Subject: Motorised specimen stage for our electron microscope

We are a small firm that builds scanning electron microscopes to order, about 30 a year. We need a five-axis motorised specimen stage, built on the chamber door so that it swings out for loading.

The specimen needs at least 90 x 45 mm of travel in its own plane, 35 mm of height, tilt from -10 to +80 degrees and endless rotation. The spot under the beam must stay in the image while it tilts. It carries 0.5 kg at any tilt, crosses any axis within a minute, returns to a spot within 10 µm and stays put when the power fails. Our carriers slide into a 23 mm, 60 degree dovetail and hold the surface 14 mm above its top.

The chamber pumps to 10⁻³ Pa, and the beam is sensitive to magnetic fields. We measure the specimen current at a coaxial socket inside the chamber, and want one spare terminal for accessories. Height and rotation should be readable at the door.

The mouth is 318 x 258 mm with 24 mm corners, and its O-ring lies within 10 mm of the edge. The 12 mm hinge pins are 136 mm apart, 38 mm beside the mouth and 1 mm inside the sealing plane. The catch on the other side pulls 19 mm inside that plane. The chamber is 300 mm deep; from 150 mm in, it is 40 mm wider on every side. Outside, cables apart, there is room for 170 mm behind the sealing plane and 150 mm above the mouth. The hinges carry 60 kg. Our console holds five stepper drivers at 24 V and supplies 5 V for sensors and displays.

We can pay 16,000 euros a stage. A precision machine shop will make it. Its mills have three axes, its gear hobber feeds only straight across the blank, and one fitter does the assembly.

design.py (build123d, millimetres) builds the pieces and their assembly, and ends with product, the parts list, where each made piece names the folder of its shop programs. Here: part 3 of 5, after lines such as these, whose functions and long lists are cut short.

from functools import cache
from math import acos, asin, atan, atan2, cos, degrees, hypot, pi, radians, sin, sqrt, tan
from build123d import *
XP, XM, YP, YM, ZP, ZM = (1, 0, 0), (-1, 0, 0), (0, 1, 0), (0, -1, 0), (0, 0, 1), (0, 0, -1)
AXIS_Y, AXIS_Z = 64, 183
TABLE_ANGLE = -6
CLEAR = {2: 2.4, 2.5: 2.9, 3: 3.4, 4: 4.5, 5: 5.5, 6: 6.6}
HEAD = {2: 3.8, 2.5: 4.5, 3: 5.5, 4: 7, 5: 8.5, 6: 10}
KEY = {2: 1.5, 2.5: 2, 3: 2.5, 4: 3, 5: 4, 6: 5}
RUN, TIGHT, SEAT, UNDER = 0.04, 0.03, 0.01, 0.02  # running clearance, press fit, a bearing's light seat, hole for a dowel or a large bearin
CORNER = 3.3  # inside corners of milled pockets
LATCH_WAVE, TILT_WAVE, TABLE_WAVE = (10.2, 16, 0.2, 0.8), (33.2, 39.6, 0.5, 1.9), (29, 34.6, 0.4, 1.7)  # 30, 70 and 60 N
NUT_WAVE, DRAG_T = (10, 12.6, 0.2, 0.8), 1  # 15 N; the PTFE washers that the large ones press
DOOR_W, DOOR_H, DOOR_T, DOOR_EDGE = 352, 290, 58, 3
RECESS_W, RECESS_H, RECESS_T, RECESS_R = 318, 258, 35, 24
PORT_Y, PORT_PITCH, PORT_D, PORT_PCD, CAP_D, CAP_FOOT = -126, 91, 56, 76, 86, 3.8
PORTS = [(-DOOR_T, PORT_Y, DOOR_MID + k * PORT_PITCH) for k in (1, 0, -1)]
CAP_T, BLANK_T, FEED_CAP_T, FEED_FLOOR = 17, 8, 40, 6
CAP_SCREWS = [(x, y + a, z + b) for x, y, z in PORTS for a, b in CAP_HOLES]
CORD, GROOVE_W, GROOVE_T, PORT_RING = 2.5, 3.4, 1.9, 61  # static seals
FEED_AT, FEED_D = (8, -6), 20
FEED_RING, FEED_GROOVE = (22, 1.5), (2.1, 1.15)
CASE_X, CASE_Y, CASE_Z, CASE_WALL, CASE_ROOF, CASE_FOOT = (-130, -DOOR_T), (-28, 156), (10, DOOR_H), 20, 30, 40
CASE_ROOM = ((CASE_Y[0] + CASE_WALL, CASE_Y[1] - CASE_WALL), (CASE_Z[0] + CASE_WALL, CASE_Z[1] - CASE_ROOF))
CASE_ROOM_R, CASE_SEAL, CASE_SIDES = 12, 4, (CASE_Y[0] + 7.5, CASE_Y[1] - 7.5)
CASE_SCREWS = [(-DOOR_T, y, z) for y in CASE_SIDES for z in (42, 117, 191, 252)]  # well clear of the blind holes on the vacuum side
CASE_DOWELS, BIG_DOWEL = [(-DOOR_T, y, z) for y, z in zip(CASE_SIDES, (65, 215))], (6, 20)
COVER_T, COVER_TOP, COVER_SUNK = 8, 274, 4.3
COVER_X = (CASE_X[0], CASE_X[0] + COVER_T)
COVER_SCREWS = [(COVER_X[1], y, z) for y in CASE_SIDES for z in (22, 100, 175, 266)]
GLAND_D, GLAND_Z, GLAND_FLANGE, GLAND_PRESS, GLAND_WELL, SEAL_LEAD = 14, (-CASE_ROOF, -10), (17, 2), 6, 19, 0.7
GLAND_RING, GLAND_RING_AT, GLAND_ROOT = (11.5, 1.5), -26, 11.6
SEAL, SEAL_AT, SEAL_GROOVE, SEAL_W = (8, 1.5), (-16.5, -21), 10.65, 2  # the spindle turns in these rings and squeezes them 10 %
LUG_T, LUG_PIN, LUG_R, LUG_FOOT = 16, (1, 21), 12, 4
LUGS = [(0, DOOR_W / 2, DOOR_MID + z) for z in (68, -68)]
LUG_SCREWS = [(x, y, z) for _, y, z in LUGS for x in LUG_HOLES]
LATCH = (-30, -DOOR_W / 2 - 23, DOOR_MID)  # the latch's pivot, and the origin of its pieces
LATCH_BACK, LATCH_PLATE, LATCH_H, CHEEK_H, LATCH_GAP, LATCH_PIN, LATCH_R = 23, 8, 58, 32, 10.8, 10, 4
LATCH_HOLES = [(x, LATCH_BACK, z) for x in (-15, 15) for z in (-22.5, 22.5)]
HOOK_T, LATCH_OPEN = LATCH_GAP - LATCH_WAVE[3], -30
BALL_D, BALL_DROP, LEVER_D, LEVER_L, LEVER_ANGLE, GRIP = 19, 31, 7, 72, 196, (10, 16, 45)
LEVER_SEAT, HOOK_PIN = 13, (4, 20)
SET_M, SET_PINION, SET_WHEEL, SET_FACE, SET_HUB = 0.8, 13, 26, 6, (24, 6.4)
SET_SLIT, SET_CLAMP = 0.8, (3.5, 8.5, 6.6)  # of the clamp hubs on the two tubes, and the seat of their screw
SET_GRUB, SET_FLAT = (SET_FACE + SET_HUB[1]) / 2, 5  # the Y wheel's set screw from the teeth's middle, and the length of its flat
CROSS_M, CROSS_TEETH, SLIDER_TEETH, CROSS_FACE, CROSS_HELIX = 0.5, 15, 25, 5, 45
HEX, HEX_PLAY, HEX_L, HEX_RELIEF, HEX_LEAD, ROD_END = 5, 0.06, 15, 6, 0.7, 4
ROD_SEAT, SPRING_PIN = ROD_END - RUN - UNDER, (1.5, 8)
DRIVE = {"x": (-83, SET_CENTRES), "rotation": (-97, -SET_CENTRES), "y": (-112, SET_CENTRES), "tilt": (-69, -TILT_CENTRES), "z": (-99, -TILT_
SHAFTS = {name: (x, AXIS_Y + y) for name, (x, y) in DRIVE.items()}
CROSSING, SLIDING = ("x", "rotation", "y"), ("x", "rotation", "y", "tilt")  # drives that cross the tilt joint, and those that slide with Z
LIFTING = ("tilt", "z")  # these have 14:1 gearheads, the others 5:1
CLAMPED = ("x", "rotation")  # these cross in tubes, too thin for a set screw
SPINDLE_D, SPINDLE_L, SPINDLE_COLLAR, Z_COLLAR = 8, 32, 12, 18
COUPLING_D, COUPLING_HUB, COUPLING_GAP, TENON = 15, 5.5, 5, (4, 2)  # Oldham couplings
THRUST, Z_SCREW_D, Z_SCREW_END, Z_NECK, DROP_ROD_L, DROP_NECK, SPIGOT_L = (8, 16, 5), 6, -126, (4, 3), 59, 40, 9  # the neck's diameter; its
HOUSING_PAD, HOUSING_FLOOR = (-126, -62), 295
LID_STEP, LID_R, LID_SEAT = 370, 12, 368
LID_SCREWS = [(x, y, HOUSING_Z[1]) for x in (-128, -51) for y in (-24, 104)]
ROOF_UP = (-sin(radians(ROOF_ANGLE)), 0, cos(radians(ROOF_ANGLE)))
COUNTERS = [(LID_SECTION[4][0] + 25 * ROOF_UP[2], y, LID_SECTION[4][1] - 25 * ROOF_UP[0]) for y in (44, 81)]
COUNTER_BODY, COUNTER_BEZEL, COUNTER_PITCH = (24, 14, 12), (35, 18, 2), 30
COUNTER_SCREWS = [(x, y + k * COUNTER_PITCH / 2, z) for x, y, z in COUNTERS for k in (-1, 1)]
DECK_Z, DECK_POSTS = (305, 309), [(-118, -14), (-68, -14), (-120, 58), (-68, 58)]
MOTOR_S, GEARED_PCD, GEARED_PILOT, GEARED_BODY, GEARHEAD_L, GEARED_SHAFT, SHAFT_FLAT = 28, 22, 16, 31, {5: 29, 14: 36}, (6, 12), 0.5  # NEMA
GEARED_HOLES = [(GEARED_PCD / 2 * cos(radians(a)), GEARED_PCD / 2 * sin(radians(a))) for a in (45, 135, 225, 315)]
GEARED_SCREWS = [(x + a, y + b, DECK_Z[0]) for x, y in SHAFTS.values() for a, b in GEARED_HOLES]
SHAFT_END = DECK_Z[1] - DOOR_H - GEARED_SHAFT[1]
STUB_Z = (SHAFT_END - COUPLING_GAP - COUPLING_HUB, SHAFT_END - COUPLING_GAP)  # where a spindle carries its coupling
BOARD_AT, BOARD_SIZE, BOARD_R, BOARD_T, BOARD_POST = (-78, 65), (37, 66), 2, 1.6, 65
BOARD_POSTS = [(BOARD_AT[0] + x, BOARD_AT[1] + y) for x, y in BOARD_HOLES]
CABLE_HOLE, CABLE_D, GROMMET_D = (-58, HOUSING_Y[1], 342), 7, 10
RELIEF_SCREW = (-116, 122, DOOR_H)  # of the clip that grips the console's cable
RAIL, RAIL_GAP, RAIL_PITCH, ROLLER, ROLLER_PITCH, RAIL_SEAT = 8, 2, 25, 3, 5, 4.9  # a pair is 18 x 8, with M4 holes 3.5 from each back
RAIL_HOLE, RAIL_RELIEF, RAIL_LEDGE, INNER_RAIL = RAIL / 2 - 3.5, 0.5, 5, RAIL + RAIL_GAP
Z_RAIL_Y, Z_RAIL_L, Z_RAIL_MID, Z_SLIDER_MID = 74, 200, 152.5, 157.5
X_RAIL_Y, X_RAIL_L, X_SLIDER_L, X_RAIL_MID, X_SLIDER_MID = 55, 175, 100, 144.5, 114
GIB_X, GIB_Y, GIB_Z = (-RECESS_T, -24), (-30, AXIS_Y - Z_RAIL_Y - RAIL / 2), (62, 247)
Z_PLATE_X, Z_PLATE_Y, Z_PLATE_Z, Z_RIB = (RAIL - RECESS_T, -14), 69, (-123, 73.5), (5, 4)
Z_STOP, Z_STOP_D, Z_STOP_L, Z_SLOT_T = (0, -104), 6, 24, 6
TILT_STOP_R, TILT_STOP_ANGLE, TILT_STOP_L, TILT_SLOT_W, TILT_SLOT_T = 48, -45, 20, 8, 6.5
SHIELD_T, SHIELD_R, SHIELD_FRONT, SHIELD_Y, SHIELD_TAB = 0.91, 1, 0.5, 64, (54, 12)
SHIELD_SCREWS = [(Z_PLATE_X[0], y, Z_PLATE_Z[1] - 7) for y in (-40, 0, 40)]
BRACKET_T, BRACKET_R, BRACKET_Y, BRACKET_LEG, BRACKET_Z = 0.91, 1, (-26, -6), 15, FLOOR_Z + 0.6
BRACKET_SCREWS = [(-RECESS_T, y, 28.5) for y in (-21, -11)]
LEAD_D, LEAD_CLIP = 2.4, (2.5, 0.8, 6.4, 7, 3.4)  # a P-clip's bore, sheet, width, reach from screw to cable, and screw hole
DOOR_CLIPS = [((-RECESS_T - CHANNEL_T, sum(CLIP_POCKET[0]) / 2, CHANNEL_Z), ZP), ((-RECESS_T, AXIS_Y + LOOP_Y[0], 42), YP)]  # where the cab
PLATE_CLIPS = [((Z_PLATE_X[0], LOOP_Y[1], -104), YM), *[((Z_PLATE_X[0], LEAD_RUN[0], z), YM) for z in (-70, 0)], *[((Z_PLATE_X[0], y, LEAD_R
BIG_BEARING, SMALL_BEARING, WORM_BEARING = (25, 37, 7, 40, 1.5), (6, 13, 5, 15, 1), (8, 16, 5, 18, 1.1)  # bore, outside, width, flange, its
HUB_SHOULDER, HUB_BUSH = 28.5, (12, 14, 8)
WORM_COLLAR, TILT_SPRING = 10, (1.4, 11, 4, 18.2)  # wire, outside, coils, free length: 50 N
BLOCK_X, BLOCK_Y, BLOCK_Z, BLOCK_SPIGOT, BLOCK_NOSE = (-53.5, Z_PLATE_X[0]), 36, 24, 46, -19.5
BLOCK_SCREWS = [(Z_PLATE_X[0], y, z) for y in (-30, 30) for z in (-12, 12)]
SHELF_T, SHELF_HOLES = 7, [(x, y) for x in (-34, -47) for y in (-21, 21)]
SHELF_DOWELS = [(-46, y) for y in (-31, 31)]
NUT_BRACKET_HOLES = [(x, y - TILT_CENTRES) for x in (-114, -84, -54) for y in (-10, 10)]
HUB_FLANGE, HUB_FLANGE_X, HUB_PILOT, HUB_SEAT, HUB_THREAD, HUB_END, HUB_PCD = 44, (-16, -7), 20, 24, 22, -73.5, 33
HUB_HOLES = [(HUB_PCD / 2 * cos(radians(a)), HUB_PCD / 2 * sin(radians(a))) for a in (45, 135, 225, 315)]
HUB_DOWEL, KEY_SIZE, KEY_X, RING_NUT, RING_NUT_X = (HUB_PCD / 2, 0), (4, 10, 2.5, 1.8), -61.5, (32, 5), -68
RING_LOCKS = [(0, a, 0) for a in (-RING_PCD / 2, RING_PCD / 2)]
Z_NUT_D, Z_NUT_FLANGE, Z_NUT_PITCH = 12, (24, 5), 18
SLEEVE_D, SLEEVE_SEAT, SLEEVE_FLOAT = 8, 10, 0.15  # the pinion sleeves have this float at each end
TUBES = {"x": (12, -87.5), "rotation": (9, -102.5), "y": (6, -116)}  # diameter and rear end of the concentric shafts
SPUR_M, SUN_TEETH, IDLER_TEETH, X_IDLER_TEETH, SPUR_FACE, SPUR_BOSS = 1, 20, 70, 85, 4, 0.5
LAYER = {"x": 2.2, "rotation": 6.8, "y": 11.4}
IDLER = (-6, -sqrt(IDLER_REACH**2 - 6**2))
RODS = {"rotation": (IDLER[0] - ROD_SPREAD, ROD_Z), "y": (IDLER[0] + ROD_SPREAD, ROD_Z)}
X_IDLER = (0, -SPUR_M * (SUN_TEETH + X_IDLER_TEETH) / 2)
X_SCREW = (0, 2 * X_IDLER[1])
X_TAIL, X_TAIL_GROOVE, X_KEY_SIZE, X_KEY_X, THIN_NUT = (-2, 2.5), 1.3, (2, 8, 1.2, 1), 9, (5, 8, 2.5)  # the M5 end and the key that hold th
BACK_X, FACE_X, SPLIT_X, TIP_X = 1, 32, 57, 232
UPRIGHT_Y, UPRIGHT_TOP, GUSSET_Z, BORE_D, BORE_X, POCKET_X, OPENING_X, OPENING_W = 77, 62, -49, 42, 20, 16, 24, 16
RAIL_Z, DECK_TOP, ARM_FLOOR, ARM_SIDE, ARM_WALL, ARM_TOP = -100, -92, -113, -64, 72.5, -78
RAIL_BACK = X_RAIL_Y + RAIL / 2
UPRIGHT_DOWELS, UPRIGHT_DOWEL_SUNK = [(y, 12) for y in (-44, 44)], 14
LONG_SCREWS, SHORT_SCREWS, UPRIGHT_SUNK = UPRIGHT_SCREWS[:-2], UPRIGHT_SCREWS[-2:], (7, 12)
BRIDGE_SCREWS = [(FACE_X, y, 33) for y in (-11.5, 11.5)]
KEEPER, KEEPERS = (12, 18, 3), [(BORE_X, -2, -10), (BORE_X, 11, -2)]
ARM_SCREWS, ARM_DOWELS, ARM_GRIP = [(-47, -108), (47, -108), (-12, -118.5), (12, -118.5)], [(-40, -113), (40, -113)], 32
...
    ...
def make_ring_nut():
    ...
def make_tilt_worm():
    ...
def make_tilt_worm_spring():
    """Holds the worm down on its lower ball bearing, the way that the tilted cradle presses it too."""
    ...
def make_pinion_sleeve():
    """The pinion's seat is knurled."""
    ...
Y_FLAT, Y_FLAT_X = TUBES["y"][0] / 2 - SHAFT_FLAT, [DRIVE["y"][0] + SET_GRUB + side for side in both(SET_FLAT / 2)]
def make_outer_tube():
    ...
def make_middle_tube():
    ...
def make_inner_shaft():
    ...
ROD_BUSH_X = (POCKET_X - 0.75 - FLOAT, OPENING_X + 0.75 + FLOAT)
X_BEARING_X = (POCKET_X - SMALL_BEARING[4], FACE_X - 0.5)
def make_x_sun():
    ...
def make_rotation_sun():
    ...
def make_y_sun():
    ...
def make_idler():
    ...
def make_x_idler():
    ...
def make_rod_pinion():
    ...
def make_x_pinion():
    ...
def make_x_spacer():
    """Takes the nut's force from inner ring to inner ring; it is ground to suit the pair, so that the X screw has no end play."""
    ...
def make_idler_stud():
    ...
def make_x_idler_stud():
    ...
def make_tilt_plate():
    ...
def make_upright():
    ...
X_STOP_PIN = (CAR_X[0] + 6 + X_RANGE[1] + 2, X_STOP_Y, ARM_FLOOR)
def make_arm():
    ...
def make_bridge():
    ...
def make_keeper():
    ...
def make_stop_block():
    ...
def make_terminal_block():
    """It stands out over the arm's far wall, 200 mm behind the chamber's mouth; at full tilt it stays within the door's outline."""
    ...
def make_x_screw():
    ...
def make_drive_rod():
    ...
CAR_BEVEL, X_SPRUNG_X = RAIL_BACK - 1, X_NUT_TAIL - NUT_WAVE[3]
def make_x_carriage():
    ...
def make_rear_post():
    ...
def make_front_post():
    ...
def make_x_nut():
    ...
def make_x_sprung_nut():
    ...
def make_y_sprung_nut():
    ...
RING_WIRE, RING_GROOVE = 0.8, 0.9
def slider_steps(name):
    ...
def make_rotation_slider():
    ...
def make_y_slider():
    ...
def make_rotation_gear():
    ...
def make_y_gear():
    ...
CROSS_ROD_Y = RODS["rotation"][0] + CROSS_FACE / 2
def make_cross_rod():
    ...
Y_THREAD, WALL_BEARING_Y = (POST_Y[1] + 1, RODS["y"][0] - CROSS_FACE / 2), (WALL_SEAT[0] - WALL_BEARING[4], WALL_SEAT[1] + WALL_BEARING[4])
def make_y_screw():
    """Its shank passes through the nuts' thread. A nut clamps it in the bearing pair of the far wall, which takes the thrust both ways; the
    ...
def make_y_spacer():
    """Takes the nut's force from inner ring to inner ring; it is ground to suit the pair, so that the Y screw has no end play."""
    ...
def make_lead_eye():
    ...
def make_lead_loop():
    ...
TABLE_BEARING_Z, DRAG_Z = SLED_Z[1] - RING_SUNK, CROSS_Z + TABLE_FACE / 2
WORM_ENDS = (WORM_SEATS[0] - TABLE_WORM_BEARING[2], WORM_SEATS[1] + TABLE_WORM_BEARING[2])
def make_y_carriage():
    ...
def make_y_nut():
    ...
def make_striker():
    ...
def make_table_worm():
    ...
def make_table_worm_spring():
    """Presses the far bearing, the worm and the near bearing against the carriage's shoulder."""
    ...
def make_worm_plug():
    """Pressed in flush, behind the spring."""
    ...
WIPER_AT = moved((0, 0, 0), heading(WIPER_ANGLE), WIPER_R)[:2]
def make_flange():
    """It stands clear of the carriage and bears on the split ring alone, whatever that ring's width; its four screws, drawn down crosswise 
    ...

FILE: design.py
def make_table():
    width, radius, depth, angle = TABLE_NOTCH
    with BuildPart() as table:
        turned(stepped(TABLE_BEARING_Z - 4, [(TABLE_PILOT - RUN, TABLE_BEARING_Z + 0.2), (ROLLER_RING[0], TABLE_BEARING_Z + ROLLER_RING[2]), (30, TABLE_Z[0]), (TABLE_D, TABLE_Z[1])], 0.4))
        with BuildSketch(Plane(origin=(0, 0, TABLE_Z[1] - depth), x_dir=heading(angle), z_dir=ZP)):
            with Locations((radius + width, 0)):
                RectangleRounded(2 * width, width, CORNER)
        extrude(amount=depth, mode=CUT)
        tapped([(*p, TABLE_BEARING_Z + 0.2) for p in TABLE_HOLES], ZP, 3, 9.5)
        tapped([(x, 0, TABLE_Z[1]) for x in BASE_HOLES], ZM, 3, 6)
        holes([(0, TABLE_D / 2, INDEX_Z)], YM, (INDEX_SHANK[0], INDEX_SHANK[1] + 1))
    return table.part


def make_index_cam():
    (foot, top, height), (d, length) = INDEX_CAM, INDEX_SHANK
    with BuildPart() as cam:
        turned([(0, -length), (d - 0.6, -length), (d + UNDER, 0.3 - length), (d + UNDER, 0), (foot, 0), (foot, 0.15), (top, height), (0, height)])
    return cam.part


def insulator_plan(grown=0.0):
    return oblong(both(INSULATOR[0] / 2), both(INSULATOR[1] / 2), CORNER, grown)


def make_holder_base():
    length, width, height = BASE
    with BuildPart() as base:
        prism_z(oblong(both(length / 2), both(width / 2), 1), (0, height))
        prism_z(oblong(both(INSULATOR[0] / 2), (-INSULATOR[1] / 2 - PRESSURE_STRIP[2], INSULATOR[1] / 2), CORNER, 0.1), (0, height), CUT)
        prism_z(insulator_plan(INSULATOR_FOOT[0] + 0.2), (0, INSULATOR_FOOT[1]), CUT)  # holds the insulator's foot down
        counterbored([(x, 0, height) for x in BASE_HOLES], ZM, 3, height, 3.3)
        holes([(x, -width / 2, CLAMP_Z) for x in BASE_CLAMPS], YP, (3, (width - INSULATOR[1]) / 2))
    return base.part


def make_insulator():
    height = INSULATOR[2]
    with BuildPart() as insulator:
        prism_z(insulator_plan(), (0, height))
        prism_z(insulator_plan(INSULATOR_FOOT[0]), (0, INSULATOR_FOOT[1]))
        tapped([(x, 0, height) for x in HOLDER_HOLES], ZM, 3, 8)
    return insulator.part


def make_pressure_strip():
    """Spreads the clamp screws' force over the insulator's side"""
    length, height, thick = PRESSURE_STRIP
    with BuildPart() as piece:
        block(both(length / 2), (0, height), (0, thick))
    return piece.part


DOVETAIL_FOOT = DOVETAIL + 2 * (HOLDER[2] - HOLDER_FLOOR - DOVETAIL_LAND) / tan(radians(60))


def make_holder():
    length, width, height = HOLDER
    jaw = [(DOVETAIL_FOOT / 2, HOLDER_FLOOR), (DOVETAIL / 2, height - DOVETAIL_LAND), (DOVETAIL / 2, height)]
    with BuildPart() as holder:
        prism_y([(-length / 2, 0), (length / 2, 0), (length / 2, height, JAW_R), (-length / 2, height)], both(width / 2))
        holes([(*JAW_HOLE, height)], ZM, (3.4, 2.5))
        holes([CARRIER_LOCK], YM, (3, (width - DOVETAIL) / 2))  # an M3 screw locks the carrier
        prism_x(jaw + [(-y, z) for y, z in reversed(jaw)], both(length / 2), CUT)
        counterbored([(x, 0, HOLDER_FLOOR) for x in HOLDER_HOLES], ZM, 3, HOLDER_FLOOR, 3.2)
        holes([(x, 0, 0) for x in LEAF_HOLES], ZP, (2, HOLDER_FLOOR))
    return holder.part


TONGUE_LEGS, TONGUE_GAP = (1, TONGUE[1], TONGUE[0], TONGUE[3], TONGUE[2]), 1
TONGUE_FLAT = sum(TONGUE_LEGS[::2]) + sum(radians(abs(a)) * (LEAF_R + LEAF[2] / 2) for a in TONGUE_LEGS[1::2])


def make_leaf_spring():
    """The two tongues stand free in the empty holder; a specimen carrier bends each by 0.5, and they press it up into the dovetail with 8 N each. The turned-up end stops it."""
    length, width, thick = LEAF
    with BuildPart() as leaf:
        block(both(length / 2), both(width / 2), (0, thick))
        extrude(strip(thick, LEAF_R, LEAF_STOP, Plane(origin=(LEAF_STOP[0] - length / 2, 0, 0), x_dir=XM, z_dir=YP)), amount=width / 2, both=True)
        for root in TONGUE_ROOTS:
            block((root - TONGUE_FLAT - TONGUE_GAP, root), both(TONGUE_W / 2 + TONGUE_GAP), (0, thick), CUT)
            extrude(strip(thick, LEAF_R, TONGUE_LEGS, Plane(origin=(root, 0, 0), x_dir=XM, z_dir=YP)), amount=TONGUE_W / 2, both=True)
        holes([(x, 0, 0) for x in LEAF_HOLES], ZP, (CLEAR[2], thick))
    return leaf.part


def make_wiper_post():
    d, height = WIPER_POST
    with BuildPart() as piece:
        turned(stepped(0, [(d, height)]))
        tapped([(0, 0, 0)], ZP, *WIPER_THREADS[0])
        tapped([(0, 0, height)], ZM, *WIPER_THREADS[1])
    return piece.part


def make_wiper():
    with BuildPart() as wiper:
        extrude(strip(WIPER_T, LEAF_R, WIPER_LEGS, side_plane(-WIPER_W / 2, 0, 0)), amount=WIPER_W / 2, both=True)
        bore(CLEAR[2], (0, WIPER_T))
    return wiper.part


# Bought parts

@cache
def cap_screw(d, length):
    with BuildPart() as screw:
        turned([(0, -length), (0.77 * d, -length), (d, 0.12 * d - length), (d, 0), (HEAD[d], 0), (HEAD[d], 0.9 * d), (0.9 * HEAD[d], d), (0, d)])
        hexagon(KEY[d], (0.45 * d, d), CUT)
    return screw.part


@cache
def pan_screw(d, length):
    head, height = {2: (4, 1.6), 3: (5.6, 2.4)}[d]
    with BuildPart() as screw:
        turned([(0, -length), (0.77 * d, -length), (d, 0.12 * d - length), (d, 0), (head, 0), (head, 0.45 * height), (0.6 * head, height), (0, height)])
        for across in ((0.25 * head, 0.06 * head), (0.06 * head, 0.25 * head)):
            block(both(across[0]), both(across[1]), (0.4 * height, height), CUT)
    return screw.part


@cache
def set_screw(d, length):
    with BuildPart() as screw:
        turned([(0, -length), (0.77 * d, -length), (d, 0.12 * d - length), (d, 0), (0, 0)])
        hexagon(d / 2, (-0.39 * length, 0), CUT)
    return screw.part


@cache
def dowel(d, length):
    with BuildPart() as pin:
        turned(stepped(0, [(d, length)], d / 10))
    return pin.part


@cache
def o_ring(inside, cord):
    with BuildPart() as ring:
        Torus((inside + cord) / 2, cord / 2)
    return ring.part


def make_case_seal():
    with BuildPart() as ring:
        path = outline(oblong(*CASE_ROOM, CASE_ROOM_R, CASE_SEAL)).wire()
        with BuildSketch(Plane(origin=path @ 0, z_dir=path % 0)):
            Circle(CORD / 2)
        sweep(path=path)
    return ring.part


@cache
def bush(inside, outside, length, flange=0, thick=0):
    """Its body goes down from z = 0."""
    with BuildPart() as piece:
        turned([(inside, thick - length), (outside - 0.5, thick - length), (outside, thick - length + 0.4), (outside, 0), *([(flange, 0), (flange, thick), (inside, thick)] if flange else [(inside, 0)])])
    return piece.part


@cache
def bearing_inner(inside, outside, width, *_):
    shoulder, (upper, lower) = inside + 0.31 * (outside - inside), (-width / 3, -2 * width / 3)
    with BuildPart() as ring:
        turned([(inside, 0), (shoulder, 0), (shoulder, upper), (shoulder - 0.6, upper), (shoulder - 0.6, lower), (shoulder, lower), (shoulder, -width), (inside, -width)])
    return ring.part


@cache
def bearing_outer(inside, outside, width, flange=0, thick=0):
    shield, rim = inside + 0.31 * (outside - inside) + 0.4, outside - 0.31 * (outside - inside)
    with BuildPart() as ring:
        turned([(shield, -0.3), (rim, -0.3), (rim, 0), *([(flange, 0), (flange, -thick)] if flange else []), (outside, -thick), (outside, -width), (rim, -width), (rim, 0.3 - width), (shield, 0.3 - width)])
        lower, upper = (-width / 2 + side for side in both(width / 6 - 0.02))
        turned([(shield - 0.9, lower), (shield, lower), (shield, upper), (shield - 0.9, upper)])
    return ring.part


def roller_ring(outer):
    (inside, outside, width), half = ROLLER_RING, ROLLER * sqrt(0.5)
    back, face = (outside, RING_CIRCLE + 0.5) if outer else (inside, RING_CIRCLE - 0.5)
    with BuildPart() as ring:
        turned([(back, 0), (face, 0), (face, width / 2 - half), (face + 2 * half, width / 2), (face, width / 2 + half), (face, width), (back, width)])
    return ring.part


def thrust_washer(inside, span):
    with BuildPart() as washer:
        turned([(inside, span[0]), (THRUST[1], span[0]), (THRUST[1], span[1]), (inside, span[1])])
    return washer.part


def rail_bar(length):
    """A rail along x, with its vee groove toward +y."""
    face, vee = RAIL / 2, ROLLER * sqrt(0.5) - RAIL_GAP / 2 + 0.05
    prism_x([(-face, 0), (face, 0), (face, face - vee), (face - vee, face), (face, face + vee), (face, RAIL), (-face, RAIL)], both(length / 2))


@cache
def fixed_rail(length, cage):
    middle = (RAIL + RAIL_GAP) / 2
    with BuildPart() as rail:
        rail_bar(length)
        counterbored([(x, -RAIL_HOLE, RAIL) for x in row(length)], ZM, 3, RAIL, RAIL - RAIL_SEAT, 6)
        for k in (-1, 1):
            holes([(k * length / 2, 1.5, RAIL / 2)], (k, 0, 0), (6, 2), mode=Mode.ADD)
        block(both(cage / 2), (RAIL / 2, middle + 0.3), (0.8, RAIL - 0.8))
        with Locations(*[at((k * ROLLER_PITCH, middle, RAIL / 2), (0, 1, (-1) ** k)) for k in range(-int(cage / 2 / ROLLER_PITCH) + 1, int(cage / 2 / ROLLER_PITCH))]):
            Cylinder(ROLLER / 2, ROLLER - 0.2)
    return rail.part


@cache
def moving_rail(length):
    with BuildPart() as rail:
        rail_bar(length)
        holes([(x, -RAIL_HOLE, 0) for x in row(length)], ZP, (4, RAIL))
    return rail.part


def motor_frame(span):
    half, corner = MOTOR_S / 2, MOTOR_S / 2 - 2.5
    prism_z([(half, corner), (corner, half), (-corner, half), (-half, corner), (-half, -corner), (-corner, -half), (corner, -half), (half, -corner)], span)


@cache
def geared_stepper(ratio):
    with BuildPart() as motor:
        motor_frame((GEARHEAD_L[ratio], GEARHEAD_L[ratio] + GEARED_BODY))
        turned(stepped(-2, [(GEARED_PILOT, 0), (MOTOR_S - 0.2, GEARHEAD_L[ratio])]))
        bore(GEARED_SHAFT[0] + 0.2, (-2, 5))
        holes([(*p, 0) for p in GEARED_HOLES], ZP, (3, 5))
    return motor.part


def make_motor_shaft():
    d, length = GEARED_SHAFT
    with BuildPart() as shaft:
        turned(stepped(-length, [(d - UNDER, 4.9)]))
        block((d / 2 - SHAFT_FLAT, d), both(d), (-length, -4), CUT)
    return shaft.part


def make_coupling_hub():
    """Its tenon hangs below z = 0, and its set screw comes from +x."""
    width, height = TENON
    with BuildPart() as hub:
        turned([(GEARED_SHAFT[0], -height), (COUPLING_D, -height), (COUPLING_D, COUPLING_HUB), (GEARED_SHAFT[0], COUPLING_HUB)])
        for span in ((-COUPLING_D, -width / 2), (width / 2, COUPLING_D)):
            block(span, both(COUPLING_D), (-height, 0), CUT)
        holes([(0, 0, COUPLING_HUB / 2)], XP, (3, COUPLING_D))
    return hub.part


def make_coupling_disc():
    (width, height), half = TENON, COUPLING_GAP / 2 - 0.1
    with BuildPart() as disc:
        Cylinder(COUPLING_D / 2, 2 * half)
        block(both(width / 2), both(COUPLING_D), (half - height, half), CUT)
        block(both(COUPLING_D), both(width / 2), (-half, height - half), CUT)
    return disc.part


@cache
def standoff(d, flats, length, stud):
    with BuildPart() as piece:
        hexagon(flats, (0, length))
        holes([(0, 0, 0)], ZM, (d, stud), mode=Mode.ADD)
        bore(d, (length - 8, length))
    return piece.part


def make_set_pinion():
    with BuildPart() as pinion:
        helical(SET_M, SET_PINION, SET_FACE, CROSS_HELIX)
        bore(SLEEVE_SEAT, both(SET_FACE))
    return pinion.part


def set_wheel(name):
    """A slit hub grips each thin tube all round, with a class 12.9 screw; on the solid Y shaft a set screw bears on a flat."""
    (seat, out, height), end = SET_CLAMP, SET_FACE / 2 + SET_HUB[1]
    with BuildPart() as wheel:
        helical(SET_M, SET_WHEEL, SET_FACE, CROSS_HELIX)
        holes([(0, 0, SET_FACE / 2)], ZP, SET_HUB, mode=Mode.ADD)
        bore(TUBES[name][0], both(2 * SET_FACE))
        if name in CLAMPED:
            block(both(SET_SLIT / 2), (0, SET_HUB[0]), (SET_FACE / 2, end), CUT)
            block(both(SET_HUB[0]), (0, SET_HUB[0]), (SET_FACE / 2, SET_FACE / 2 + SET_SLIT), CUT)
            holes([(SET_HUB[0] / 2, out, height)], XM, (4.8, SET_HUB[0] / 2 - seat), (CLEAR[2.5], SET_HUB[0] / 2), (2.5, SET_HUB[0]))
        else:
            holes([(0, 0, SET_GRUB)], YP, (3, SET_HUB[0]))
    return wheel.part


def parallel_key(size):
    width, length, _, _ = size
    with BuildPart() as key:
        with BuildSketch():
            SlotOverall(length, width)
        extrude(amount=width)
    return key.part


def thin_nut(d, flats, height):
    with BuildPart() as nut:
        hexagon(flats, (0, height))
        turned([(d, 0), (flats, 0), (1.16 * flats, 0.4), (1.16 * flats, height - 0.4), (flats, height), (d, height)], Mode.INTERSECT)
    return nut.part


def make_spring_pin():
    d, length = SPRING_PIN
    with BuildPart() as pin:
        turned(stepped(-length, [(d, 0)], 0.15))
        bore(0.6 * d, (-length, 0))
        block(both(0.09), (-d, 0), (-length, 0), CUT)
    return pin.part


def make_guide_rod():
    with BuildPart() as rod:
        turned(stepped(0, [(GUIDE_D, GUIDE_L)], 0.5))
        bore(3, (0, 6))
    return rod.part


def make_snap_ring():
    with BuildPart() as ring:
        Torus(SLEEVE_D / 2, RING_WIRE / 2)
        block((0, SLEEVE_D), both(1), both(1), CUT)
    return ring.part


def make_switch_case():
    length, height, thick = SWITCH
    top = height - SWITCH_FOOT
    with BuildPart() as case:
        block(both(length / 2), (-SWITCH_FOOT, top), both(thick / 2))
        chamfer(case.edges().filter_by(Axis.Z), 0.4)
        holes([(x, 0, -thick / 2) for x in both(SWITCH_PITCH / 2)], ZP, (2.35, thick))
        holes([(PLUNGER_X, top, 0)], YM, (2.1, 3))
        for x in (-8, 0.8, 8):
            block((x - 0.25, x + 0.25), (-SWITCH_FOOT - SWITCH_LUG, -SWITCH_FOOT), both(1.6))
    return case.part


def make_switch_plunger():
    with BuildPart() as plunger:
        holes([(PLUNGER_X, PLUNGER_FREE, 0)], YM, (2, 3), mode=Mode.ADD)
    return plunger.part


def make_counter():
    with BuildPart() as counter:
        prism_z(oblong(both(COUNTER_BODY[0] / 2), both(COUNTER_BODY[1] / 2), CORNER), (-COUNTER_BODY[2], 0))
        prism_z(oblong(both(COUNTER_BEZEL[0] / 2), both(COUNTER_BEZEL[1] / 2), 2), (0, COUNTER_BEZEL[2]))
        block(both(COUNTER_BODY[0] / 2 - 1), both(4), (COUNTER_BEZEL[2] - 0.5, COUNTER_BEZEL[2]), CUT)
        holes([(x, 0, 0) for x in both(COUNTER_PITCH / 2)], ZP, (CLEAR[2], COUNTER_BEZEL[2]))
    return counter.part


def make_feedthrough():
    (inner, outer), deep = (sum(FEED_RING) + side for side in both(FEED_GROOVE[0])), FEED_GROOVE[1]
    with BuildPart() as socket:
        turned([(0, -FEED_FLOOR), (16, -FEED_FLOOR), (16, -FEED_FLOOR - 3), (FEED_D, -FEED_FLOOR - 3), (FEED_D, 0), (inner, 0), (inner, deep), (outer, deep), (outer, 0), (28, 0), (28, 3),
                (18, 3), (18, 16), (15, 16), (15, 7), (0, 7)])
        hexagon(19, (3, 7))
        holes([moved((0, 0, -FEED_FLOOR), heading(a), 5.5) for a in range(0, 360, 30)], ZM, (1, 5), mode=Mode.ADD)
    return socket.part


@cache
def cable_clip(d, thick=CLIP_T, width=CLIP_W, reach=CLIP_REACH, hole=4.4):
    """The screw is on z, and the cable runs along y at -x."""
    loop, half, legs = d / 2 + thick, width / 2, (0, 2 * thick + CLIP_GAP)
    with BuildPart() as clip:
        prism_z([(-reach, -half), (half, -half, 0.8 * half), (half, half, 0.8 * half), (-reach, half)], legs)
        holes([(-reach, -half, loop + 0.05)], YP, (2 * loop, width), mode=Mode.ADD)
        holes([(-reach, -half, loop + 0.05)], YP, (d, width))
        block((-reach, -half), both(width), (thick, thick + CLIP_GAP), CUT)
        bore(hole, legs)
    return clip.part


@cache
def wave_washer(inside, outside, thick, high):
    """Three waves, at their working height."""
    wave, turns = (high - thick) / 2, [radians(a) for a in range(0, 360, 10)]
    rims = [Edge.make_spline([(d / 2 * cos(a), d / 2 * sin(a), wave + wave * cos(3 * a)) for a in turns], periodic=True) for d in (inside, outside)]
    with BuildPart() as washer:
        extrude(Face.make_surface_from_curves(*rims), amount=thick, dir=ZP)
    return washer.part


def make_current_plug():
    with BuildPart() as plug:
        turned([(0, 0), (12, 0), (12, 3), (9, 3), (9, 5), (12, 5), (12, 9), (14, 9), (14, 10.5), (6, 10.5), (6, 14), (2, 14), (2, 17), (0, 17)])
    return plug.part


def make_console_plug():
    with BuildPart() as plug:
        turned([(0, 0), (10, 0), (14, 10), (18, 12), (18, 30), (22, 30), (22, 44), (17, 44), (17, 36), (0, 36)])
    return plug.part


# Placing

def seats(points, way, above=0.0, frame=STAGE):
    """Places for screws whose heads look along way."""
    return [frame * at(moved(p, way, above), way) for p in points]


def switch_seats(name):
    return seats(switch_holes(name), SWITCHES[name][2], SWITCH[2], DOOR if name.startswith("z") else STAGE)


def meshed(phase, teeth, centre, mate_teeth, mate_centre):
    """The angle of a tooth of a spur gear whose mate has a tooth at phase."""
    line = degrees(atan2(mate_centre[1] - centre[1], mate_centre[0] - centre[0]))
    return line + 180 - 180 / mate_teeth + (line - phase) * teeth / mate_teeth


def in_upright(x, centre, phase=0.0, way=XP):
    return on((x, *centre), way, (0, *heading(phase)[:2]))


def staged(point):
    return tuple(Vector(point) + STAGE.position)


DOOR, CATCH, TURNED = Location(), Location(LATCH), on((*TABLE, 0), ZP, heading(TABLE_ANGLE))
IDLER_PHASE, X_IDLER_PHASE = meshed(0, SUN_TEETH, (0, 0), IDLER_TEETH, IDLER), meshed(0, SUN_TEETH, (0, 0), X_IDLER_TEETH, X_IDLER)
ROD_PHASE = {name: meshed(IDLER_PHASE, IDLER_TEETH, IDLER, SUN_TEETH, rod) for name, rod in RODS.items()}
X_PINION_PHASE = meshed(X_IDLER_PHASE, X_IDLER_TEETH, X_IDLER, SUN_TEETH, X_SCREW)
CLOCK = {"x": YP, "rotation": YM, "y": YP, "tilt": YP, "z": YP}  # where the first tooth, flat or corner on each upright shaft points
SPINDLES = {name: at((x, y, DOOR_H), ZP, CLOCK[name]) for name, (x, y) in SHAFTS.items()}
MOTORS = {name: Location((x, y, DECK_Z[1])) for name, (x, y) in SHAFTS.items()}
ROTORS = {name: at((x, y, DECK_Z[1]), ZP, CLOCK[name]) for name, (x, y) in SHAFTS.items()}

COUPLING_HUBS = [place * end for place in SPINDLES.values() for end in (at((0, 0, STUB_Z[1]), ZM, YP), Location((0, 0, SHAFT_END)))]
SLEEVES = {name: on((*DRIVE[name], 0), ZP, CLOCK[name]) for name in SLIDING}
SET_WHEELS = {name: on((DRIVE[name][0], 0, 0), XP, CLOCK[name]) for name in CROSSING}
SLIDER_PLACES = {"rotation": on((WORM_X, *RODS["rotation"]), XP, ZP), "y": on((Y_SCREW_X, *RODS["y"]), XM, ZP)}
TILT_BEARINGS = [on((FRONT_BEARING_X, 0, 0), XP), on((REAR_BEARING_X, 0, 0), XM)]
X_BEARINGS = [on((X_BEARING_X[0], *X_SCREW), XM), on((X_BEARING_X[1], *X_SCREW), XP)]
WORM_BEARINGS = [on((*DRIVE["tilt"], k * WORM_SHOULDER), (0, 0, -k)) for k in (1, -1)]
TABLE_WORM_BEARINGS = [on((WORM_X, y, CROSS_Z), way) for y, way in zip(WORM_SEATS, (YP, YM))]
POST_BEARING_PLACE, WALL_BEARINGS = on((Y_SCREW_X, POST_Y[1], CROSS_Z), YP), [on((Y_SCREW_X, y, CROSS_Z), way) for y, way in zip(WALL_BEARING_Y, (YM, YP))]
LEAD_CLIPS = [frame * at(p, way, toward) for frame, way, clips in ((DOOR, XP, DOOR_CLIPS), (STAGE, XM, PLATE_CLIPS)) for p, (_, toward) in zip(clip_screws(clips), clips)]
X_SCREW_PLACE, Y_SPRUNG_Y = in_upright(0, X_SCREW, X_PINION_PHASE), Y_NUT_SEAT[0] - Y_NUT_FLANGE - NUT_WAVE[3]
SPRUNG_NUTS = {"x": on((X_SPRUNG_X, *X_SCREW), XP, YP), "y": on((Y_SCREW_X, Y_SPRUNG_Y, CROSS_Z), YP, XP)}
TABLE_BEARING, HUB_PLACE, FEED_PLACE = on((*TABLE, TABLE_BEARING_Z)), on((0, 0, 0), XP, YP), at(PORTS[2], XM, YP)
RING_NUT_PLACE, FEED_SEAT = on((RING_NUT_X - RING_NUT[1], 0, 0), XP, YP), FEED_PLACE * Location((*FEED_AT, FEED_FLOOR))
SHELF_Z, HOLDER_Z = (BLOCK_Z, -BLOCK_Z - SHELF_T), TABLE_Z[1] + INSULATOR[2]
STRIP_Y = -INSULATOR[1] / 2 - PRESSURE_STRIP[2]
WIPER_FOOT = (TABLE[0] + WIPER_AT[0], TABLE[1] + WIPER_AT[1], FLANGE_TOP)
WIPER_TOP, LEVER_AT = moved(WIPER_FOOT, ZP, WIPER_POST[1]), moved(LATCH, ZM, BALL_DROP)
HOOK_AT, CAGES = moved(LATCH, ZM, LATCH_WAVE[3] / 2), {"z": 160, "x": 105}


if __name__ == "__main__":
    shelf, spindle_piece, drop_rod, pinion_sleeve, set_pinion = make_shelf(), make_spindle(), make_drop_rod(), make_pinion_sleeve(), make_set_pinion()
    idler, rod_pinion, drive_rod, keeper, hinge_lug = make_idler(), make_rod_pinion(), make_drive_rod(), make_keeper(), make_hinge_lug()
    motor_shaft, coupling_hub, coupling_disc, gland, case_seal = make_motor_shaft(), make_coupling_hub(), make_coupling_disc(), make_gland(), make_case_seal()
    switch_case, switch_plunger, counter, snap_ring, spring_pin, guide_rod = make_switch_case(), make_switch_plunger(), make_counter(), make_snap_ring(), make_spring_pin(), make_guide_rod()
    assembly = Compound(children=[
        DOOR * make_door(),  # Door-1
        *[place * o_ring(PORT_RING, CORD) for place in seats(PORTS, XP, GROOVE_T / 2, DOOR)],  # Port seal
        at(PORTS[0], XM, YP) * make_port_cap(),  # Port cap-1
        at(PORTS[1], XM, YP) * make_port_blank(),  # Port blank-1
        FEED_PLACE * make_feedthrough_cap(),  # Feedthrough cap-1
        FEED_SEAT * make_feedthrough(),  # Feedthrough-1
        FEED_SEAT * Location((0, 0, FEED_GROOVE[1] / 2)) * o_ring(*FEED_RING),  # Feedthrough seal-1
        *[place * cap_screw(4, 10) for place in seats(CAP_SCREWS, XM, CAP_FOOT, DOOR)],  # Port screw
        *[Location(p) * hinge_lug for p in LUGS],  # Hinge lug
        *[Location(p) * at((*LUG_PIN, -LUG_T / 2), ZM) * bush(12, 16, 18, 22, 2) for p in LUGS],  # Hinge bush
        *[place * cap_screw(6, 12) for place in seats(LUG_SCREWS, YP, LUG_FOOT, DOOR)],  # Lug screw
        CATCH * make_latch_bracket(),  # Latch bracket-1
        *[place * cap_screw(5, 10) for place in seats(LATCH_HOLES, YM, LATCH_PLATE - 5, CATCH)],  # Latch screw
        Location(HOOK_AT) * make_latch_hook(),  # Latch hook-1
        Location(moved(HOOK_AT, ZP, HOOK_T / 2)) * wave_washer(*LATCH_WAVE),  # Wave washer-1
        CATCH * make_latch_shaft(),  # Latch shaft-1
        at(moved(HOOK_AT, YM, HOOK_PIN[1] / 2), YP) * dowel(*HOOK_PIN),  # Hook pin-1
        at(LEVER_AT, heading(LEVER_ANGLE)) * make_latch_lever(),  # Latch lever-1
        at(moved(LEVER_AT, heading(LEVER_ANGLE), LEVER_L), heading(LEVER_ANGLE)) * make_latch_grip(),  # Latch grip-1
        DOOR * make_floor_bracket(),  # Floor bracket-1
        *[place * cap_screw(4, 6) for place in seats(BRACKET_SCREWS, XP, BRACKET_T, DOOR)],  # Bracket screw
        *[place * cable_clip(*LEAD_CLIP) for place in LEAD_CLIPS],  # Lead clip
        *[place * Location((0, 0, LEAD_CLIP_LEGS)) * pan_screw(3, 6) for place in LEAD_CLIPS],  # Lead clip screw
        *[switch_place(name) * switch_case for name in SWITCHES],  # Limit switch
        *[switch_place(name) * switch_plunger for name in SWITCHES],  # Switch plunger
        *[place * pan_screw(2, 10) for name in SWITCHES for place in switch_seats(name)],  # Switch screw

        DOOR * make_gear_case(),  # Gear case-1
        *[at(moved(p, XM, BIG_DOWEL[1] / 2), XP) * dowel(*BIG_DOWEL) for p in CASE_DOWELS],  # Case dowel
        *[Location(Plane.YZ.offset(x)) * case_seal for x in (GROOVE_T / 2 - DOOR_T, COVER_X[1] - GROOVE_T / 2)],  # Case seal
        *[place * cap_screw(6, 50) for place in seats(CASE_SCREWS, XM, CASE_FOOT, DOOR)],  # Case screw
        DOOR * make_case_cover(),  # Case cover-1
        *[place * cap_screw(4, 12) for place in seats(COVER_SCREWS, XM, COVER_T - COVER_SUNK, DOOR)],  # Cover screw
        *[place * gland for place in SPINDLES.values()],  # Gland
        *[place * Location((0, 0, GLAND_RING_AT)) * o_ring(*GLAND_RING) for place in SPINDLES.values()],  # Gland seal
        DOOR * make_top_housing(),  # Top housing-1
        *[Location((x, y, HOUSING_FLOOR)) * standoff(4, 7, DECK_Z[0] - HOUSING_FLOOR, 10) for x, y in DECK_POSTS],  # Deck post
        DOOR * make_motor_deck(),  # Motor deck-1
        *[Location((x, y, DECK_Z[1])) * cap_screw(4, 8) for x, y in DECK_POSTS],  # Deck screw
        *[MOTORS[k] * geared_stepper(5) for k in CROSSING],  # Stepper motor
        *[ROTORS[k] * motor_shaft for k in CROSSING],  # Stepper output
        *[MOTORS[k] * geared_stepper(14) for k in LIFTING],  # Geared motor
        *[ROTORS[k] * motor_shaft for k in LIFTING],  # Geared motor output
        *[place * cap_screw(3, 8) for place in seats(GEARED_SCREWS, ZM, 0, DOOR)],  # Geared motor screw
        *[SPINDLES[k] * spindle_piece for k in SLIDING],  # Spindle
        SPINDLES["z"] * make_z_screw(),  # Z screw-1
        *[at((*SHAFTS[k], DOOR_H - SPINDLE_L - DROP_NECK), ZM, CLOCK[k]) * drop_rod for k in SLIDING],  # Drop rod
        *[place * Location((0, 0, z)) * o_ring(*SEAL) for place in SPINDLES.values() for z in SEAL_AT],  # Spindle seal
        *[place * coupling_hub for place in COUPLING_HUBS],  # Coupling hub
        *[place * Location((0, 0, SHAFT_END - COUPLING_GAP / 2)) * coupling_disc for place in SPINDLES.values()],  # Coupling disc
        *[place * at((GEARED_SHAFT[0] / 2 - SHAFT_FLAT + 4, 0, COUPLING_HUB / 2), XP) * set_screw(3, 4) for place in COUPLING_HUBS],  # Coupling set screw
        SPINDLES["z"] * Location((0, 0, GLAND_Z[1])) * thrust_washer(THRUST[0] + 0.2, (0, THRUST[2] - 1.55)),  # Thrust bearing-1
        SPINDLES["z"] * Location((0, 0, GLAND_Z[1])) * thrust_washer(THRUST[0], (THRUST[2] - 1.5, THRUST[2])),  # Thrust bearing shaft washer-1
        SPINDLES["z"] * make_thrust_ring(),  # Thrust ring-1
        *[Location((x, y, DECK_Z[1])) * standoff(3, 5.5, BOARD_POST, 6) for x, y in BOARD_POSTS],  # Board post
        Location((*BOARD_AT, DECK_Z[1] + BOARD_POST)) * make_junction_board(),  # Junction board-1
        *[Location((x, y, DECK_Z[1] + BOARD_POST + BOARD_T)) * pan_screw(3, 6) for x, y in BOARD_POSTS],  # Board screw
        at(CABLE_HOLE, YP) * bush(CABLE_D, GROMMET_D, 7, 14, 2),  # Cable grommet-1
        at(RELIEF_SCREW, ZP, YM) * cable_clip(CABLE_D),  # Relief clip-1
        Location(moved(RELIEF_SCREW, ZP, CLIP_LEGS)) * cap_screw(4, 8),  # Relief screw-1
        DOOR * make_lid(),  # Lid-1
        *[Location((x, y, LID_SEAT)) * cap_screw(3, 12) for x, y, _ in LID_SCREWS],  # Lid screw
        *[at(p, ROOF_UP, YP) * counter for p in COUNTERS],  # Counter
        *[place * pan_screw(2, 5) for place in seats(COUNTER_SCREWS, ROOF_UP, COUNTER_BEZEL[2], DOOR)],  # Counter screw
        at(CONSOLE_PLUG_AT, XM) * make_console_plug(),  # Console plug-1
        Location(PLUG_AT) * make_current_plug(),  # Specimen current plug-1

        *[at((-RECESS_T, AXIS_Y + k * Z_RAIL_Y, Z_RAIL_MID), XP, (0, 0, k)) * fixed_rail(Z_RAIL_L, CAGES["z"]) for k in both(1)],  # Z fixed rail
        *[at((-RECESS_T, AXIS_Y + k * (Z_RAIL_Y - INNER_RAIL), Z_SLIDER_MID), XP, (0, 0, -k)) * moving_rail(Z_RAIL_L) for k in both(1)],  # Z moving rail
        *[place * cap_screw(3, 10) for place in seats(Z_RAIL_SCREWS, XP, RAIL_SEAT, DOOR)],  # Z rail screw
        DOOR * make_gib(),  # Gib-1
        *[place * cap_screw(2.5, 10) for place in seats(GIB_SCREWS, XP, -5, DOOR)],  # Gib screw
        *[at((x, GIB_Y[1] - 10, z), YM) * set_screw(3, 10) for x, _, z in GIB_GRUBS],  # Gib set screw
        STAGE * make_z_plate(),  # Z plate-1
        *[place * cap_screw(4, 16) for place in seats(Z_PLATE_SCREWS, XP, -4.2)],  # Z plate screw
        on((1 - RECESS_T - Z_SLOT_T, *Z_STOP), XP) * dowel(Z_STOP_D, Z_STOP_L),  # Z stop pin-1
        STAGE * make_shield(),  # Shield-1
        *[place * pan_screw(3, 6) for place in seats(SHIELD_SCREWS, XM, SHIELD_T)],  # Shield screw
        STAGE * make_bearing_block(),  # Bearing block-1
        *[place * cap_screw(5, 16) for place in seats(BLOCK_SCREWS, XP, Z_PLATE_X[1] - Z_PLATE_X[0] - 5.5)],  # Block screw
        *[on((0, 0, z)) * shelf for z in SHELF_Z],  # Shelf
        *[on((x, y, k * (BLOCK_Z + SHELF_T)), (0, 0, k)) * cap_screw(4, 16) for k in (1, -1) for x, y in SHELF_HOLES],  # Shelf screw
        STAGE * make_nut_bracket(),  # Nut bracket-1
        *[on((x, y, k * (BLOCK_Z + SHELF_T)), (0, 0, k)) * cap_screw(4, 16) for k in (1, -1) for x, y in NUT_BRACKET_HOLES],  # Nut bracket screw
        *[on((x, y, k * (BLOCK_Z + SHELF_T)), (0, 0, -k)) * dowel(4, 16) for k in (1, -1) for x, y in SHELF_DOWELS],  # Shelf dowel
        *[on((*DRIVE[name], k * BLOCK_Z), (0, 0, -k)) * bush(SLEEVE_D, SLEEVE_D + 2, 7.5, 15, 1) for k in (1, -1) for name in CROSSING],  # Shelf bush
        *[place * bearing_outer(*WORM_BEARING) for place in WORM_BEARINGS],  # Tilt worm bearing
        *[place * bearing_inner(*WORM_BEARING) for place in WORM_BEARINGS],  # Tilt worm bearing inner ring
        on((*DRIVE["z"], BLOCK_Z)) * make_z_nut(),  # Z nut-1
        *[on((DRIVE["z"][0] + a, DRIVE["z"][1], BLOCK_Z + SHELF_T)) * cap_screw(3, 12) for a in both(Z_NUT_PITCH / 2)],  # Z nut screw
        SLEEVES["tilt"] * make_tilt_worm(),  # Tilt worm-1
        SLEEVES["tilt"] * Location((0, 0, WORM_COLLAR)) * make_tilt_worm_spring(),  # Tilt worm spring-1
        *[SLEEVES[k] * pinion_sleeve for k in CROSSING],  # Pinion sleeve
        SLEEVES["x"] * set_pinion,  # X set pinion-1
        SLEEVES["rotation"] * set_pinion,  # Rotation set pinion-1
        SLEEVES["y"] * set_pinion,  # Y set pinion-1
        SET_WHEELS["x"] * set_wheel("x"),  # X set wheel-1
        SET_WHEELS["rotation"] * set_wheel("rotation"),  # Rotation set wheel-1
        SET_WHEELS["y"] * set_wheel("y"),  # Y set wheel-1
        *[SET_WHEELS[k] * at(SET_CLAMP, XP) * cap_screw(2.5, 10) for k in CLAMPED],  # Wheel clamp screw
        SET_WHEELS["y"] * at((0, Y_FLAT + 8, SET_GRUB), YP) * set_screw(3, 8),  # Wheel set screw-1

        *[place * bearing_outer(*BIG_BEARING) for place in TILT_BEARINGS],  # Tilt bearing
        *[place * bearing_inner(*BIG_BEARING) for place in TILT_BEARINGS],  # Tilt bearing inner ring
        HUB_PLACE * make_tilt_hub(),  # Tilt hub-1
        *[on((x, 0, 0), way) * bush(*HUB_BUSH) for x, way in ((HUB_END, XM), (HUB_FRONT, XP))],  # Hub bush
        on((REAR_BEARING_X + BIG_BEARING[2], 0, 0), XP) * make_hub_spacer(),  # Hub spacer-1
        on((REAR_BEARING_X, 0, 0), XM) * wave_washer(*TILT_WAVE),  # Tilt drag spring-1
        on((REAR_BEARING_X - TILT_WAVE[3], 0, 0), XM) * tube(*TILT_WAVE[:2], DRAG_T),  # Tilt drag washer-1
        on((KEY_X, HUB_SEAT / 2 - KEY_SIZE[2], 0), YP, XP) * parallel_key(KEY_SIZE),  # Parallel key-1
        on((DRIVE["tilt"][0], 0, 0), XP, YP) * make_tilt_wheel(),  # Tilt wheel-1
        RING_NUT_PLACE * make_ring_nut(),  # Ring nut-1
        *[RING_NUT_PLACE * at(p, ZM) * set_screw(2.5, RING_NUT[1]) for p in RING_LOCKS],  # Ring nut lock screw
        STAGE * make_tilt_plate(),  # Tilt plate-1
        on((BACK_X - 0.5, *tilt_stop()), XM) * dowel(Z_STOP_D, TILT_STOP_L),  # Tilt stop pin-1
        on((HUB_FLANGE_X[0] + 0.5, *HUB_DOWEL), XP) * dowel(4, 16),  # Hub dowel-1
        *[on((HUB_FLANGE_X[1] + 0.5, *p), XP) * dowel(*BIG_DOWEL) for p in UPRIGHT_DOWELS],  # Upright dowel
        *[on((BACK_X - 4.2, *p), XP) * cap_screw(4, 10) for p in HUB_HOLES],  # Hub screw
        HUB_PLACE * make_outer_tube(),  # Outer tube-1
        HUB_PLACE * make_middle_tube(),  # Middle tube-1
        HUB_PLACE * make_inner_shaft(),  # Inner shaft-1
        in_upright(LAYER["x"], (0, 0)) * make_x_sun(),  # X sun gear-1
        in_upright(LAYER["rotation"], (0, 0)) * make_rotation_sun(),  # Rotation sun gear-1
        in_upright(LAYER["y"], (0, 0)) * make_y_sun(),  # Y sun gear-1
        in_upright(0, X_IDLER) * make_x_idler_stud(),  # X idler stud-1
        in_upright(LAYER["x"] + SPUR_FACE, X_IDLER, X_IDLER_PHASE, XM) * make_x_idler(),  # X idler gear-1
        in_upright(0, IDLER) * make_idler_stud(),  # Idler stud-1
        on((FACE_X - 6, *IDLER), XP) * cap_screw(3, 12),  # Stud screw-1
        *[in_upright(LAYER[k], IDLER, IDLER_PHASE) * idler for k in RODS],  # Idler gear
        in_upright(LAYER["rotation"], RODS["rotation"], ROD_PHASE["rotation"]) * rod_pinion,  # Rod pinion-1
        in_upright(ROD_BUSH_X[0], RODS["y"], ROD_PHASE["y"], XM) * rod_pinion,  # Rod pinion-2
        in_upright(LAYER["x"], X_SCREW, X_PINION_PHASE) * make_x_pinion(),  # X pinion-1

        STAGE * make_upright(),  # Upright-1
        *[place * cap_screw(4, 30) for place in seats(LONG_SCREWS, XP, -UPRIGHT_SUNK[0])],  # Upright screw
        *[place * cap_screw(4, 25) for place in seats(SHORT_SCREWS, XP, -UPRIGHT_SUNK[1])],  # Lower upright screw
        STAGE * make_bridge(),  # Bridge-1
        *[place * cap_screw(3, 10) for place in seats(BRIDGE_SCREWS, XP, -6)],  # Bridge screw
        *[on(p, XP, YP) * keeper for p in KEEPERS],  # Keeper
        *[place * pan_screw(3, 6) for place in seats(KEEPERS, XP, KEEPER[2])],  # Keeper screw
        STAGE * make_stop_block(),  # Stop block-1
        on(moved(STOP_SCREW, ZP, STOP_H - 4.3)) * cap_screw(4, 10),  # Stop block screw-1
        *[on((x, *rod), way) * bush(ROD_END, 5.5, 4, 9.5, 0.75) for x, way in ((POCKET_X, XM), (OPENING_X, XP)) for rod in RODS.values()],  # Rod bush
        *[on((ROD_BUSH_X[1], *rod), XP, ZP) * drive_rod for rod in RODS.values()],  # Drive rod
        *[place * bearing_outer(*SMALL_BEARING) for place in X_BEARINGS],  # X screw bearing
        *[place * bearing_inner(*SMALL_BEARING) for place in X_BEARINGS],  # X screw bearing inner ring
        X_SCREW_PLACE * make_x_screw(),  # X screw-1
        X_SCREW_PLACE * Location((0, 0, X_BEARING_X[0] + SMALL_BEARING[2])) * make_x_spacer(),  # X spacer-1
        X_SCREW_PLACE * at((SMALL_BEARING[0] / 2 - X_KEY_SIZE[2], 0, X_KEY_X), XP, ZP) * parallel_key(X_KEY_SIZE),  # X key-1
        X_SCREW_PLACE * Location((0, 0, LAYER["x"] - THIN_NUT[2])) * thin_nut(*THIN_NUT),  # X pinion nut-1
        STAGE * make_arm(),  # Arm-1
        *[on((SPLIT_X - 8, *p), XP) * dowel(4, 16) for p in ARM_DOWELS],  # Arm dowel
        *[on((SPLIT_X - ARM_GRIP, *p), XM) * cap_screw(4, 40) for p in ARM_SCREWS],  # Arm screw
        on(moved(X_STOP_PIN, ZM, 7)) * dowel(4, 20),  # X stop pin-1
        STAGE * make_terminal_block(),  # Terminal block-1

        on(moved(TERMINAL_SCREW, YP, TERMINAL_LEG), YP) * cap_screw(3, 10),  # Terminal screw-1
        on(moved(TERMINAL_CLAMP, ZM, 2.5)) * cap_screw(2.5, 5),  # Tag screw-1
        on((TERMINAL_X[0] + 1, *TERMINAL_PIN), XP) * dowel(*SOLDER_PIN),  # Solder pin-1
        *[on(p, way, ZP) * cable_clip(CLIP_D) for p, way in CLIP_SCREWS],  # Cable clip
        *[on(moved(p, way, CLIP_LEGS), way) * cap_screw(3, 6) for p, way in CLIP_SCREWS[:1]],  # Side clip screw
        *[on(moved(p, way, CLIP_LEGS), way) * cap_screw(4, 8) for p, way in CLIP_SCREWS[1:]],  # Tip clip screw
        *[on((X_RAIL_MID, k * X_RAIL_Y, RAIL_Z), ZP, (-k, 0, 0)) * fixed_rail(X_RAIL_L, CAGES["x"]) for k in both(1)],  # X fixed rail
        *[on((X_SLIDER_MID, k * (X_RAIL_Y - INNER_RAIL), RAIL_Z), ZP, (k, 0, 0)) * moving_rail(X_SLIDER_L) for k in both(1)],  # X moving rail
        *[place * cap_screw(3, 10) for place in seats(X_RAIL_SCREWS, ZP, RAIL_SEAT)],  # X rail screw
        *[on((x, -RAIL_BACK - 4, z), YM) * set_screw(3, 4) for x, _, z in ARM_GRUBS],  # Rail set screw

        STAGE * make_x_carriage(),  # X carriage-1
        *[place * cap_screw(4, 8) for place in seats(CAR_SCREWS, ZP, 2)],  # Carriage screw
        STAGE * make_x_nut(),  # X nut-1
        *[place * cap_screw(3, 16) for place in seats(X_NUT_SCREWS, XP, X_NUT_X[1] - X_NUT_X[0] - 3.2)],  # X nut screw
        SPRUNG_NUTS["x"] * make_x_sprung_nut(),  # X sprung nut-1
        SPRUNG_NUTS["y"] * make_y_sprung_nut(),  # Y sprung nut-1
        *[place * wave_washer(*NUT_WAVE) for place in SPRUNG_NUTS.values()],  # Nut spring
        STAGE * make_rear_post(),  # Rear post-1
        *[on((x, y, DECK_TOP + 3.1), ZM) * cap_screw(2.5, 8) for x, y, _ in REAR_POST_SCREWS],  # Rear post screw
        STAGE * make_front_post(),  # Front post-1
        *[on((x, POST_Y[0] + 3.2, z), YM) * cap_screw(3, 8) for x, _, z in FRONT_POST_SCREWS],  # Front post screw
        *[on((x, POST_Y[1] - GUIDE_SUNK, CROSS_Z), YP) * guide_rod for x in GUIDE_X],  # Guide rod
        *[on((x, POST_Y[0], CROSS_Z), YM) * pan_screw(3, 6) for x in GUIDE_X],  # Guide rod screw
        on((GUIDE_X[0], sum(POST_Y) / 2, CROSS_Z + GUIDE_D / 2 + 3)) * set_screw(3, 3),  # Guide set screw-1
        on((GUIDE_X[1] + GUIDE_D / 2 + 3, sum(POST_Y) / 2, CROSS_Z), XP) * set_screw(3, 3),  # Guide set screw-2
        on((WORM_X, POST_Y[1], CROSS_Z), YP) * bush(ROD_END, 5.5, 4, 9.5, 0.75),  # Post bush-1
        on((WORM_X, FAR_Y[1], CROSS_Z), YP) * bush(*WALL_BUSH),  # Wall bush-1
        POST_BEARING_PLACE * bearing_outer(*POST_BEARING),  # Post bearing-1
        POST_BEARING_PLACE * bearing_inner(*POST_BEARING),  # Post bearing inner ring-1
        *[place * bearing_outer(*WALL_BEARING) for place in WALL_BEARINGS],  # Wall bearing
        *[place * bearing_inner(*WALL_BEARING) for place in WALL_BEARINGS],  # Wall bearing inner ring
        on((Y_SCREW_X, WALL_BEARING_Y[0] + WALL_BEARING[2], CROSS_Z), YP) * make_y_spacer(),  # Y spacer-1
        WALL_BEARINGS[1] * thin_nut(*Y_THIN_NUT),  # Y screw nut-1
        *[on((x, *rod), way) * bush(SLEEVE_D, SLEEVE_D + 2, 12) for x, way in zip(RIB_X, (XM, XP)) for rod in RODS.values()],  # Slider bush
        SLIDER_PLACES["rotation"] * make_rotation_slider(),  # Rotation slider gear-1
        SLIDER_PLACES["y"] * make_y_slider(),  # Y slider gear-1
        *[SLIDER_PLACES[k] * Location((0, 0, slider_steps(k)[1][1] + RING_GROOVE / 2)) * snap_ring for k in RODS],  # Snap ring
        on((WORM_X, CROSS_ROD_Y, CROSS_Z), YP, XP) * make_cross_rod(),  # Cross rod-1
        on((WORM_X, RODS["rotation"][0], CROSS_Z), YP, ZP) * make_rotation_gear(),  # Rotation gear-1
        on((Y_SCREW_X, 0, CROSS_Z), YP, ZP) * make_y_screw(),  # Y screw-1
        on((Y_SCREW_X, RODS["y"][0], CROSS_Z), YP, ZP) * make_y_gear(),  # Y gear-1
        *[on((x, y, CROSS_Z + SPRING_PIN[1] / 2)) * spring_pin for x, y in zip((WORM_X, Y_SCREW_X), GEAR_PINS.values())],  # Gear pin
        STAGE * make_lead_eye(),  # Lead eye-1
        on(EYE_LOOP) * make_lead_loop(),  # Lead loop-1
        on(moved(EYE_SCREW, ZP, EYE_T)) * cap_screw(2.5, 5),  # Eye screw-1

        STAGE * make_y_carriage(),  # Y carriage-1
        *[on((x, SLED_Y[0], CROSS_Z), YM) * bush(GUIDE_D, GUIDE_D + 2, 5, 11, 1) for x in GUIDE_X],  # Near guide bush
        *[on((x, SLED_Y[1], CROSS_Z), YP) * bush(GUIDE_D, GUIDE_D + 2, 5) for x in GUIDE_X],  # Far guide bush
        on((Y_SCREW_X, Y_NUT_SEAT[0], CROSS_Z), YP) * make_y_nut(),  # Y nut-1
        STAGE * make_striker(),  # Striker-1
        *[place * cap_screw(2.5, 16) for place in seats(STRIKER_SCREWS, XP, STRIKER_T)],  # Striker screw
        *[place * bearing_outer(*TABLE_WORM_BEARING) for place in TABLE_WORM_BEARINGS],  # Table worm bearing
        *[place * bearing_inner(*TABLE_WORM_BEARING) for place in TABLE_WORM_BEARINGS],  # Table worm bearing inner ring
        on((WORM_X, WORM_ENDS[1], CROSS_Z), YP) * make_table_worm_spring(),  # Table worm spring-1
        on((WORM_X, SLED_Y[1], CROSS_Z), YM) * make_worm_plug(),  # Worm plug-1
        on((WORM_X, TABLE[1], CROSS_Z), YP, XP) * make_table_worm(),  # Table worm-1
        on((*TABLE, SLED_Z[1])) * make_flange(),  # Table flange-1
        *[on((TABLE[0] + x, TABLE[1] + y, SLED_Z[1] + FLANGE_FOOT)) * cap_screw(3, 6) for x, y in FLANGE_HOLES],  # Flange screw
        TABLE_BEARING * roller_ring(outer=True),  # Table bearing-1
        TABLE_BEARING * roller_ring(outer=False),  # Table bearing inner ring-1
        on((*TABLE, DRAG_Z)) * tube(*TABLE_WAVE[:2], DRAG_T),  # Table drag washer-1
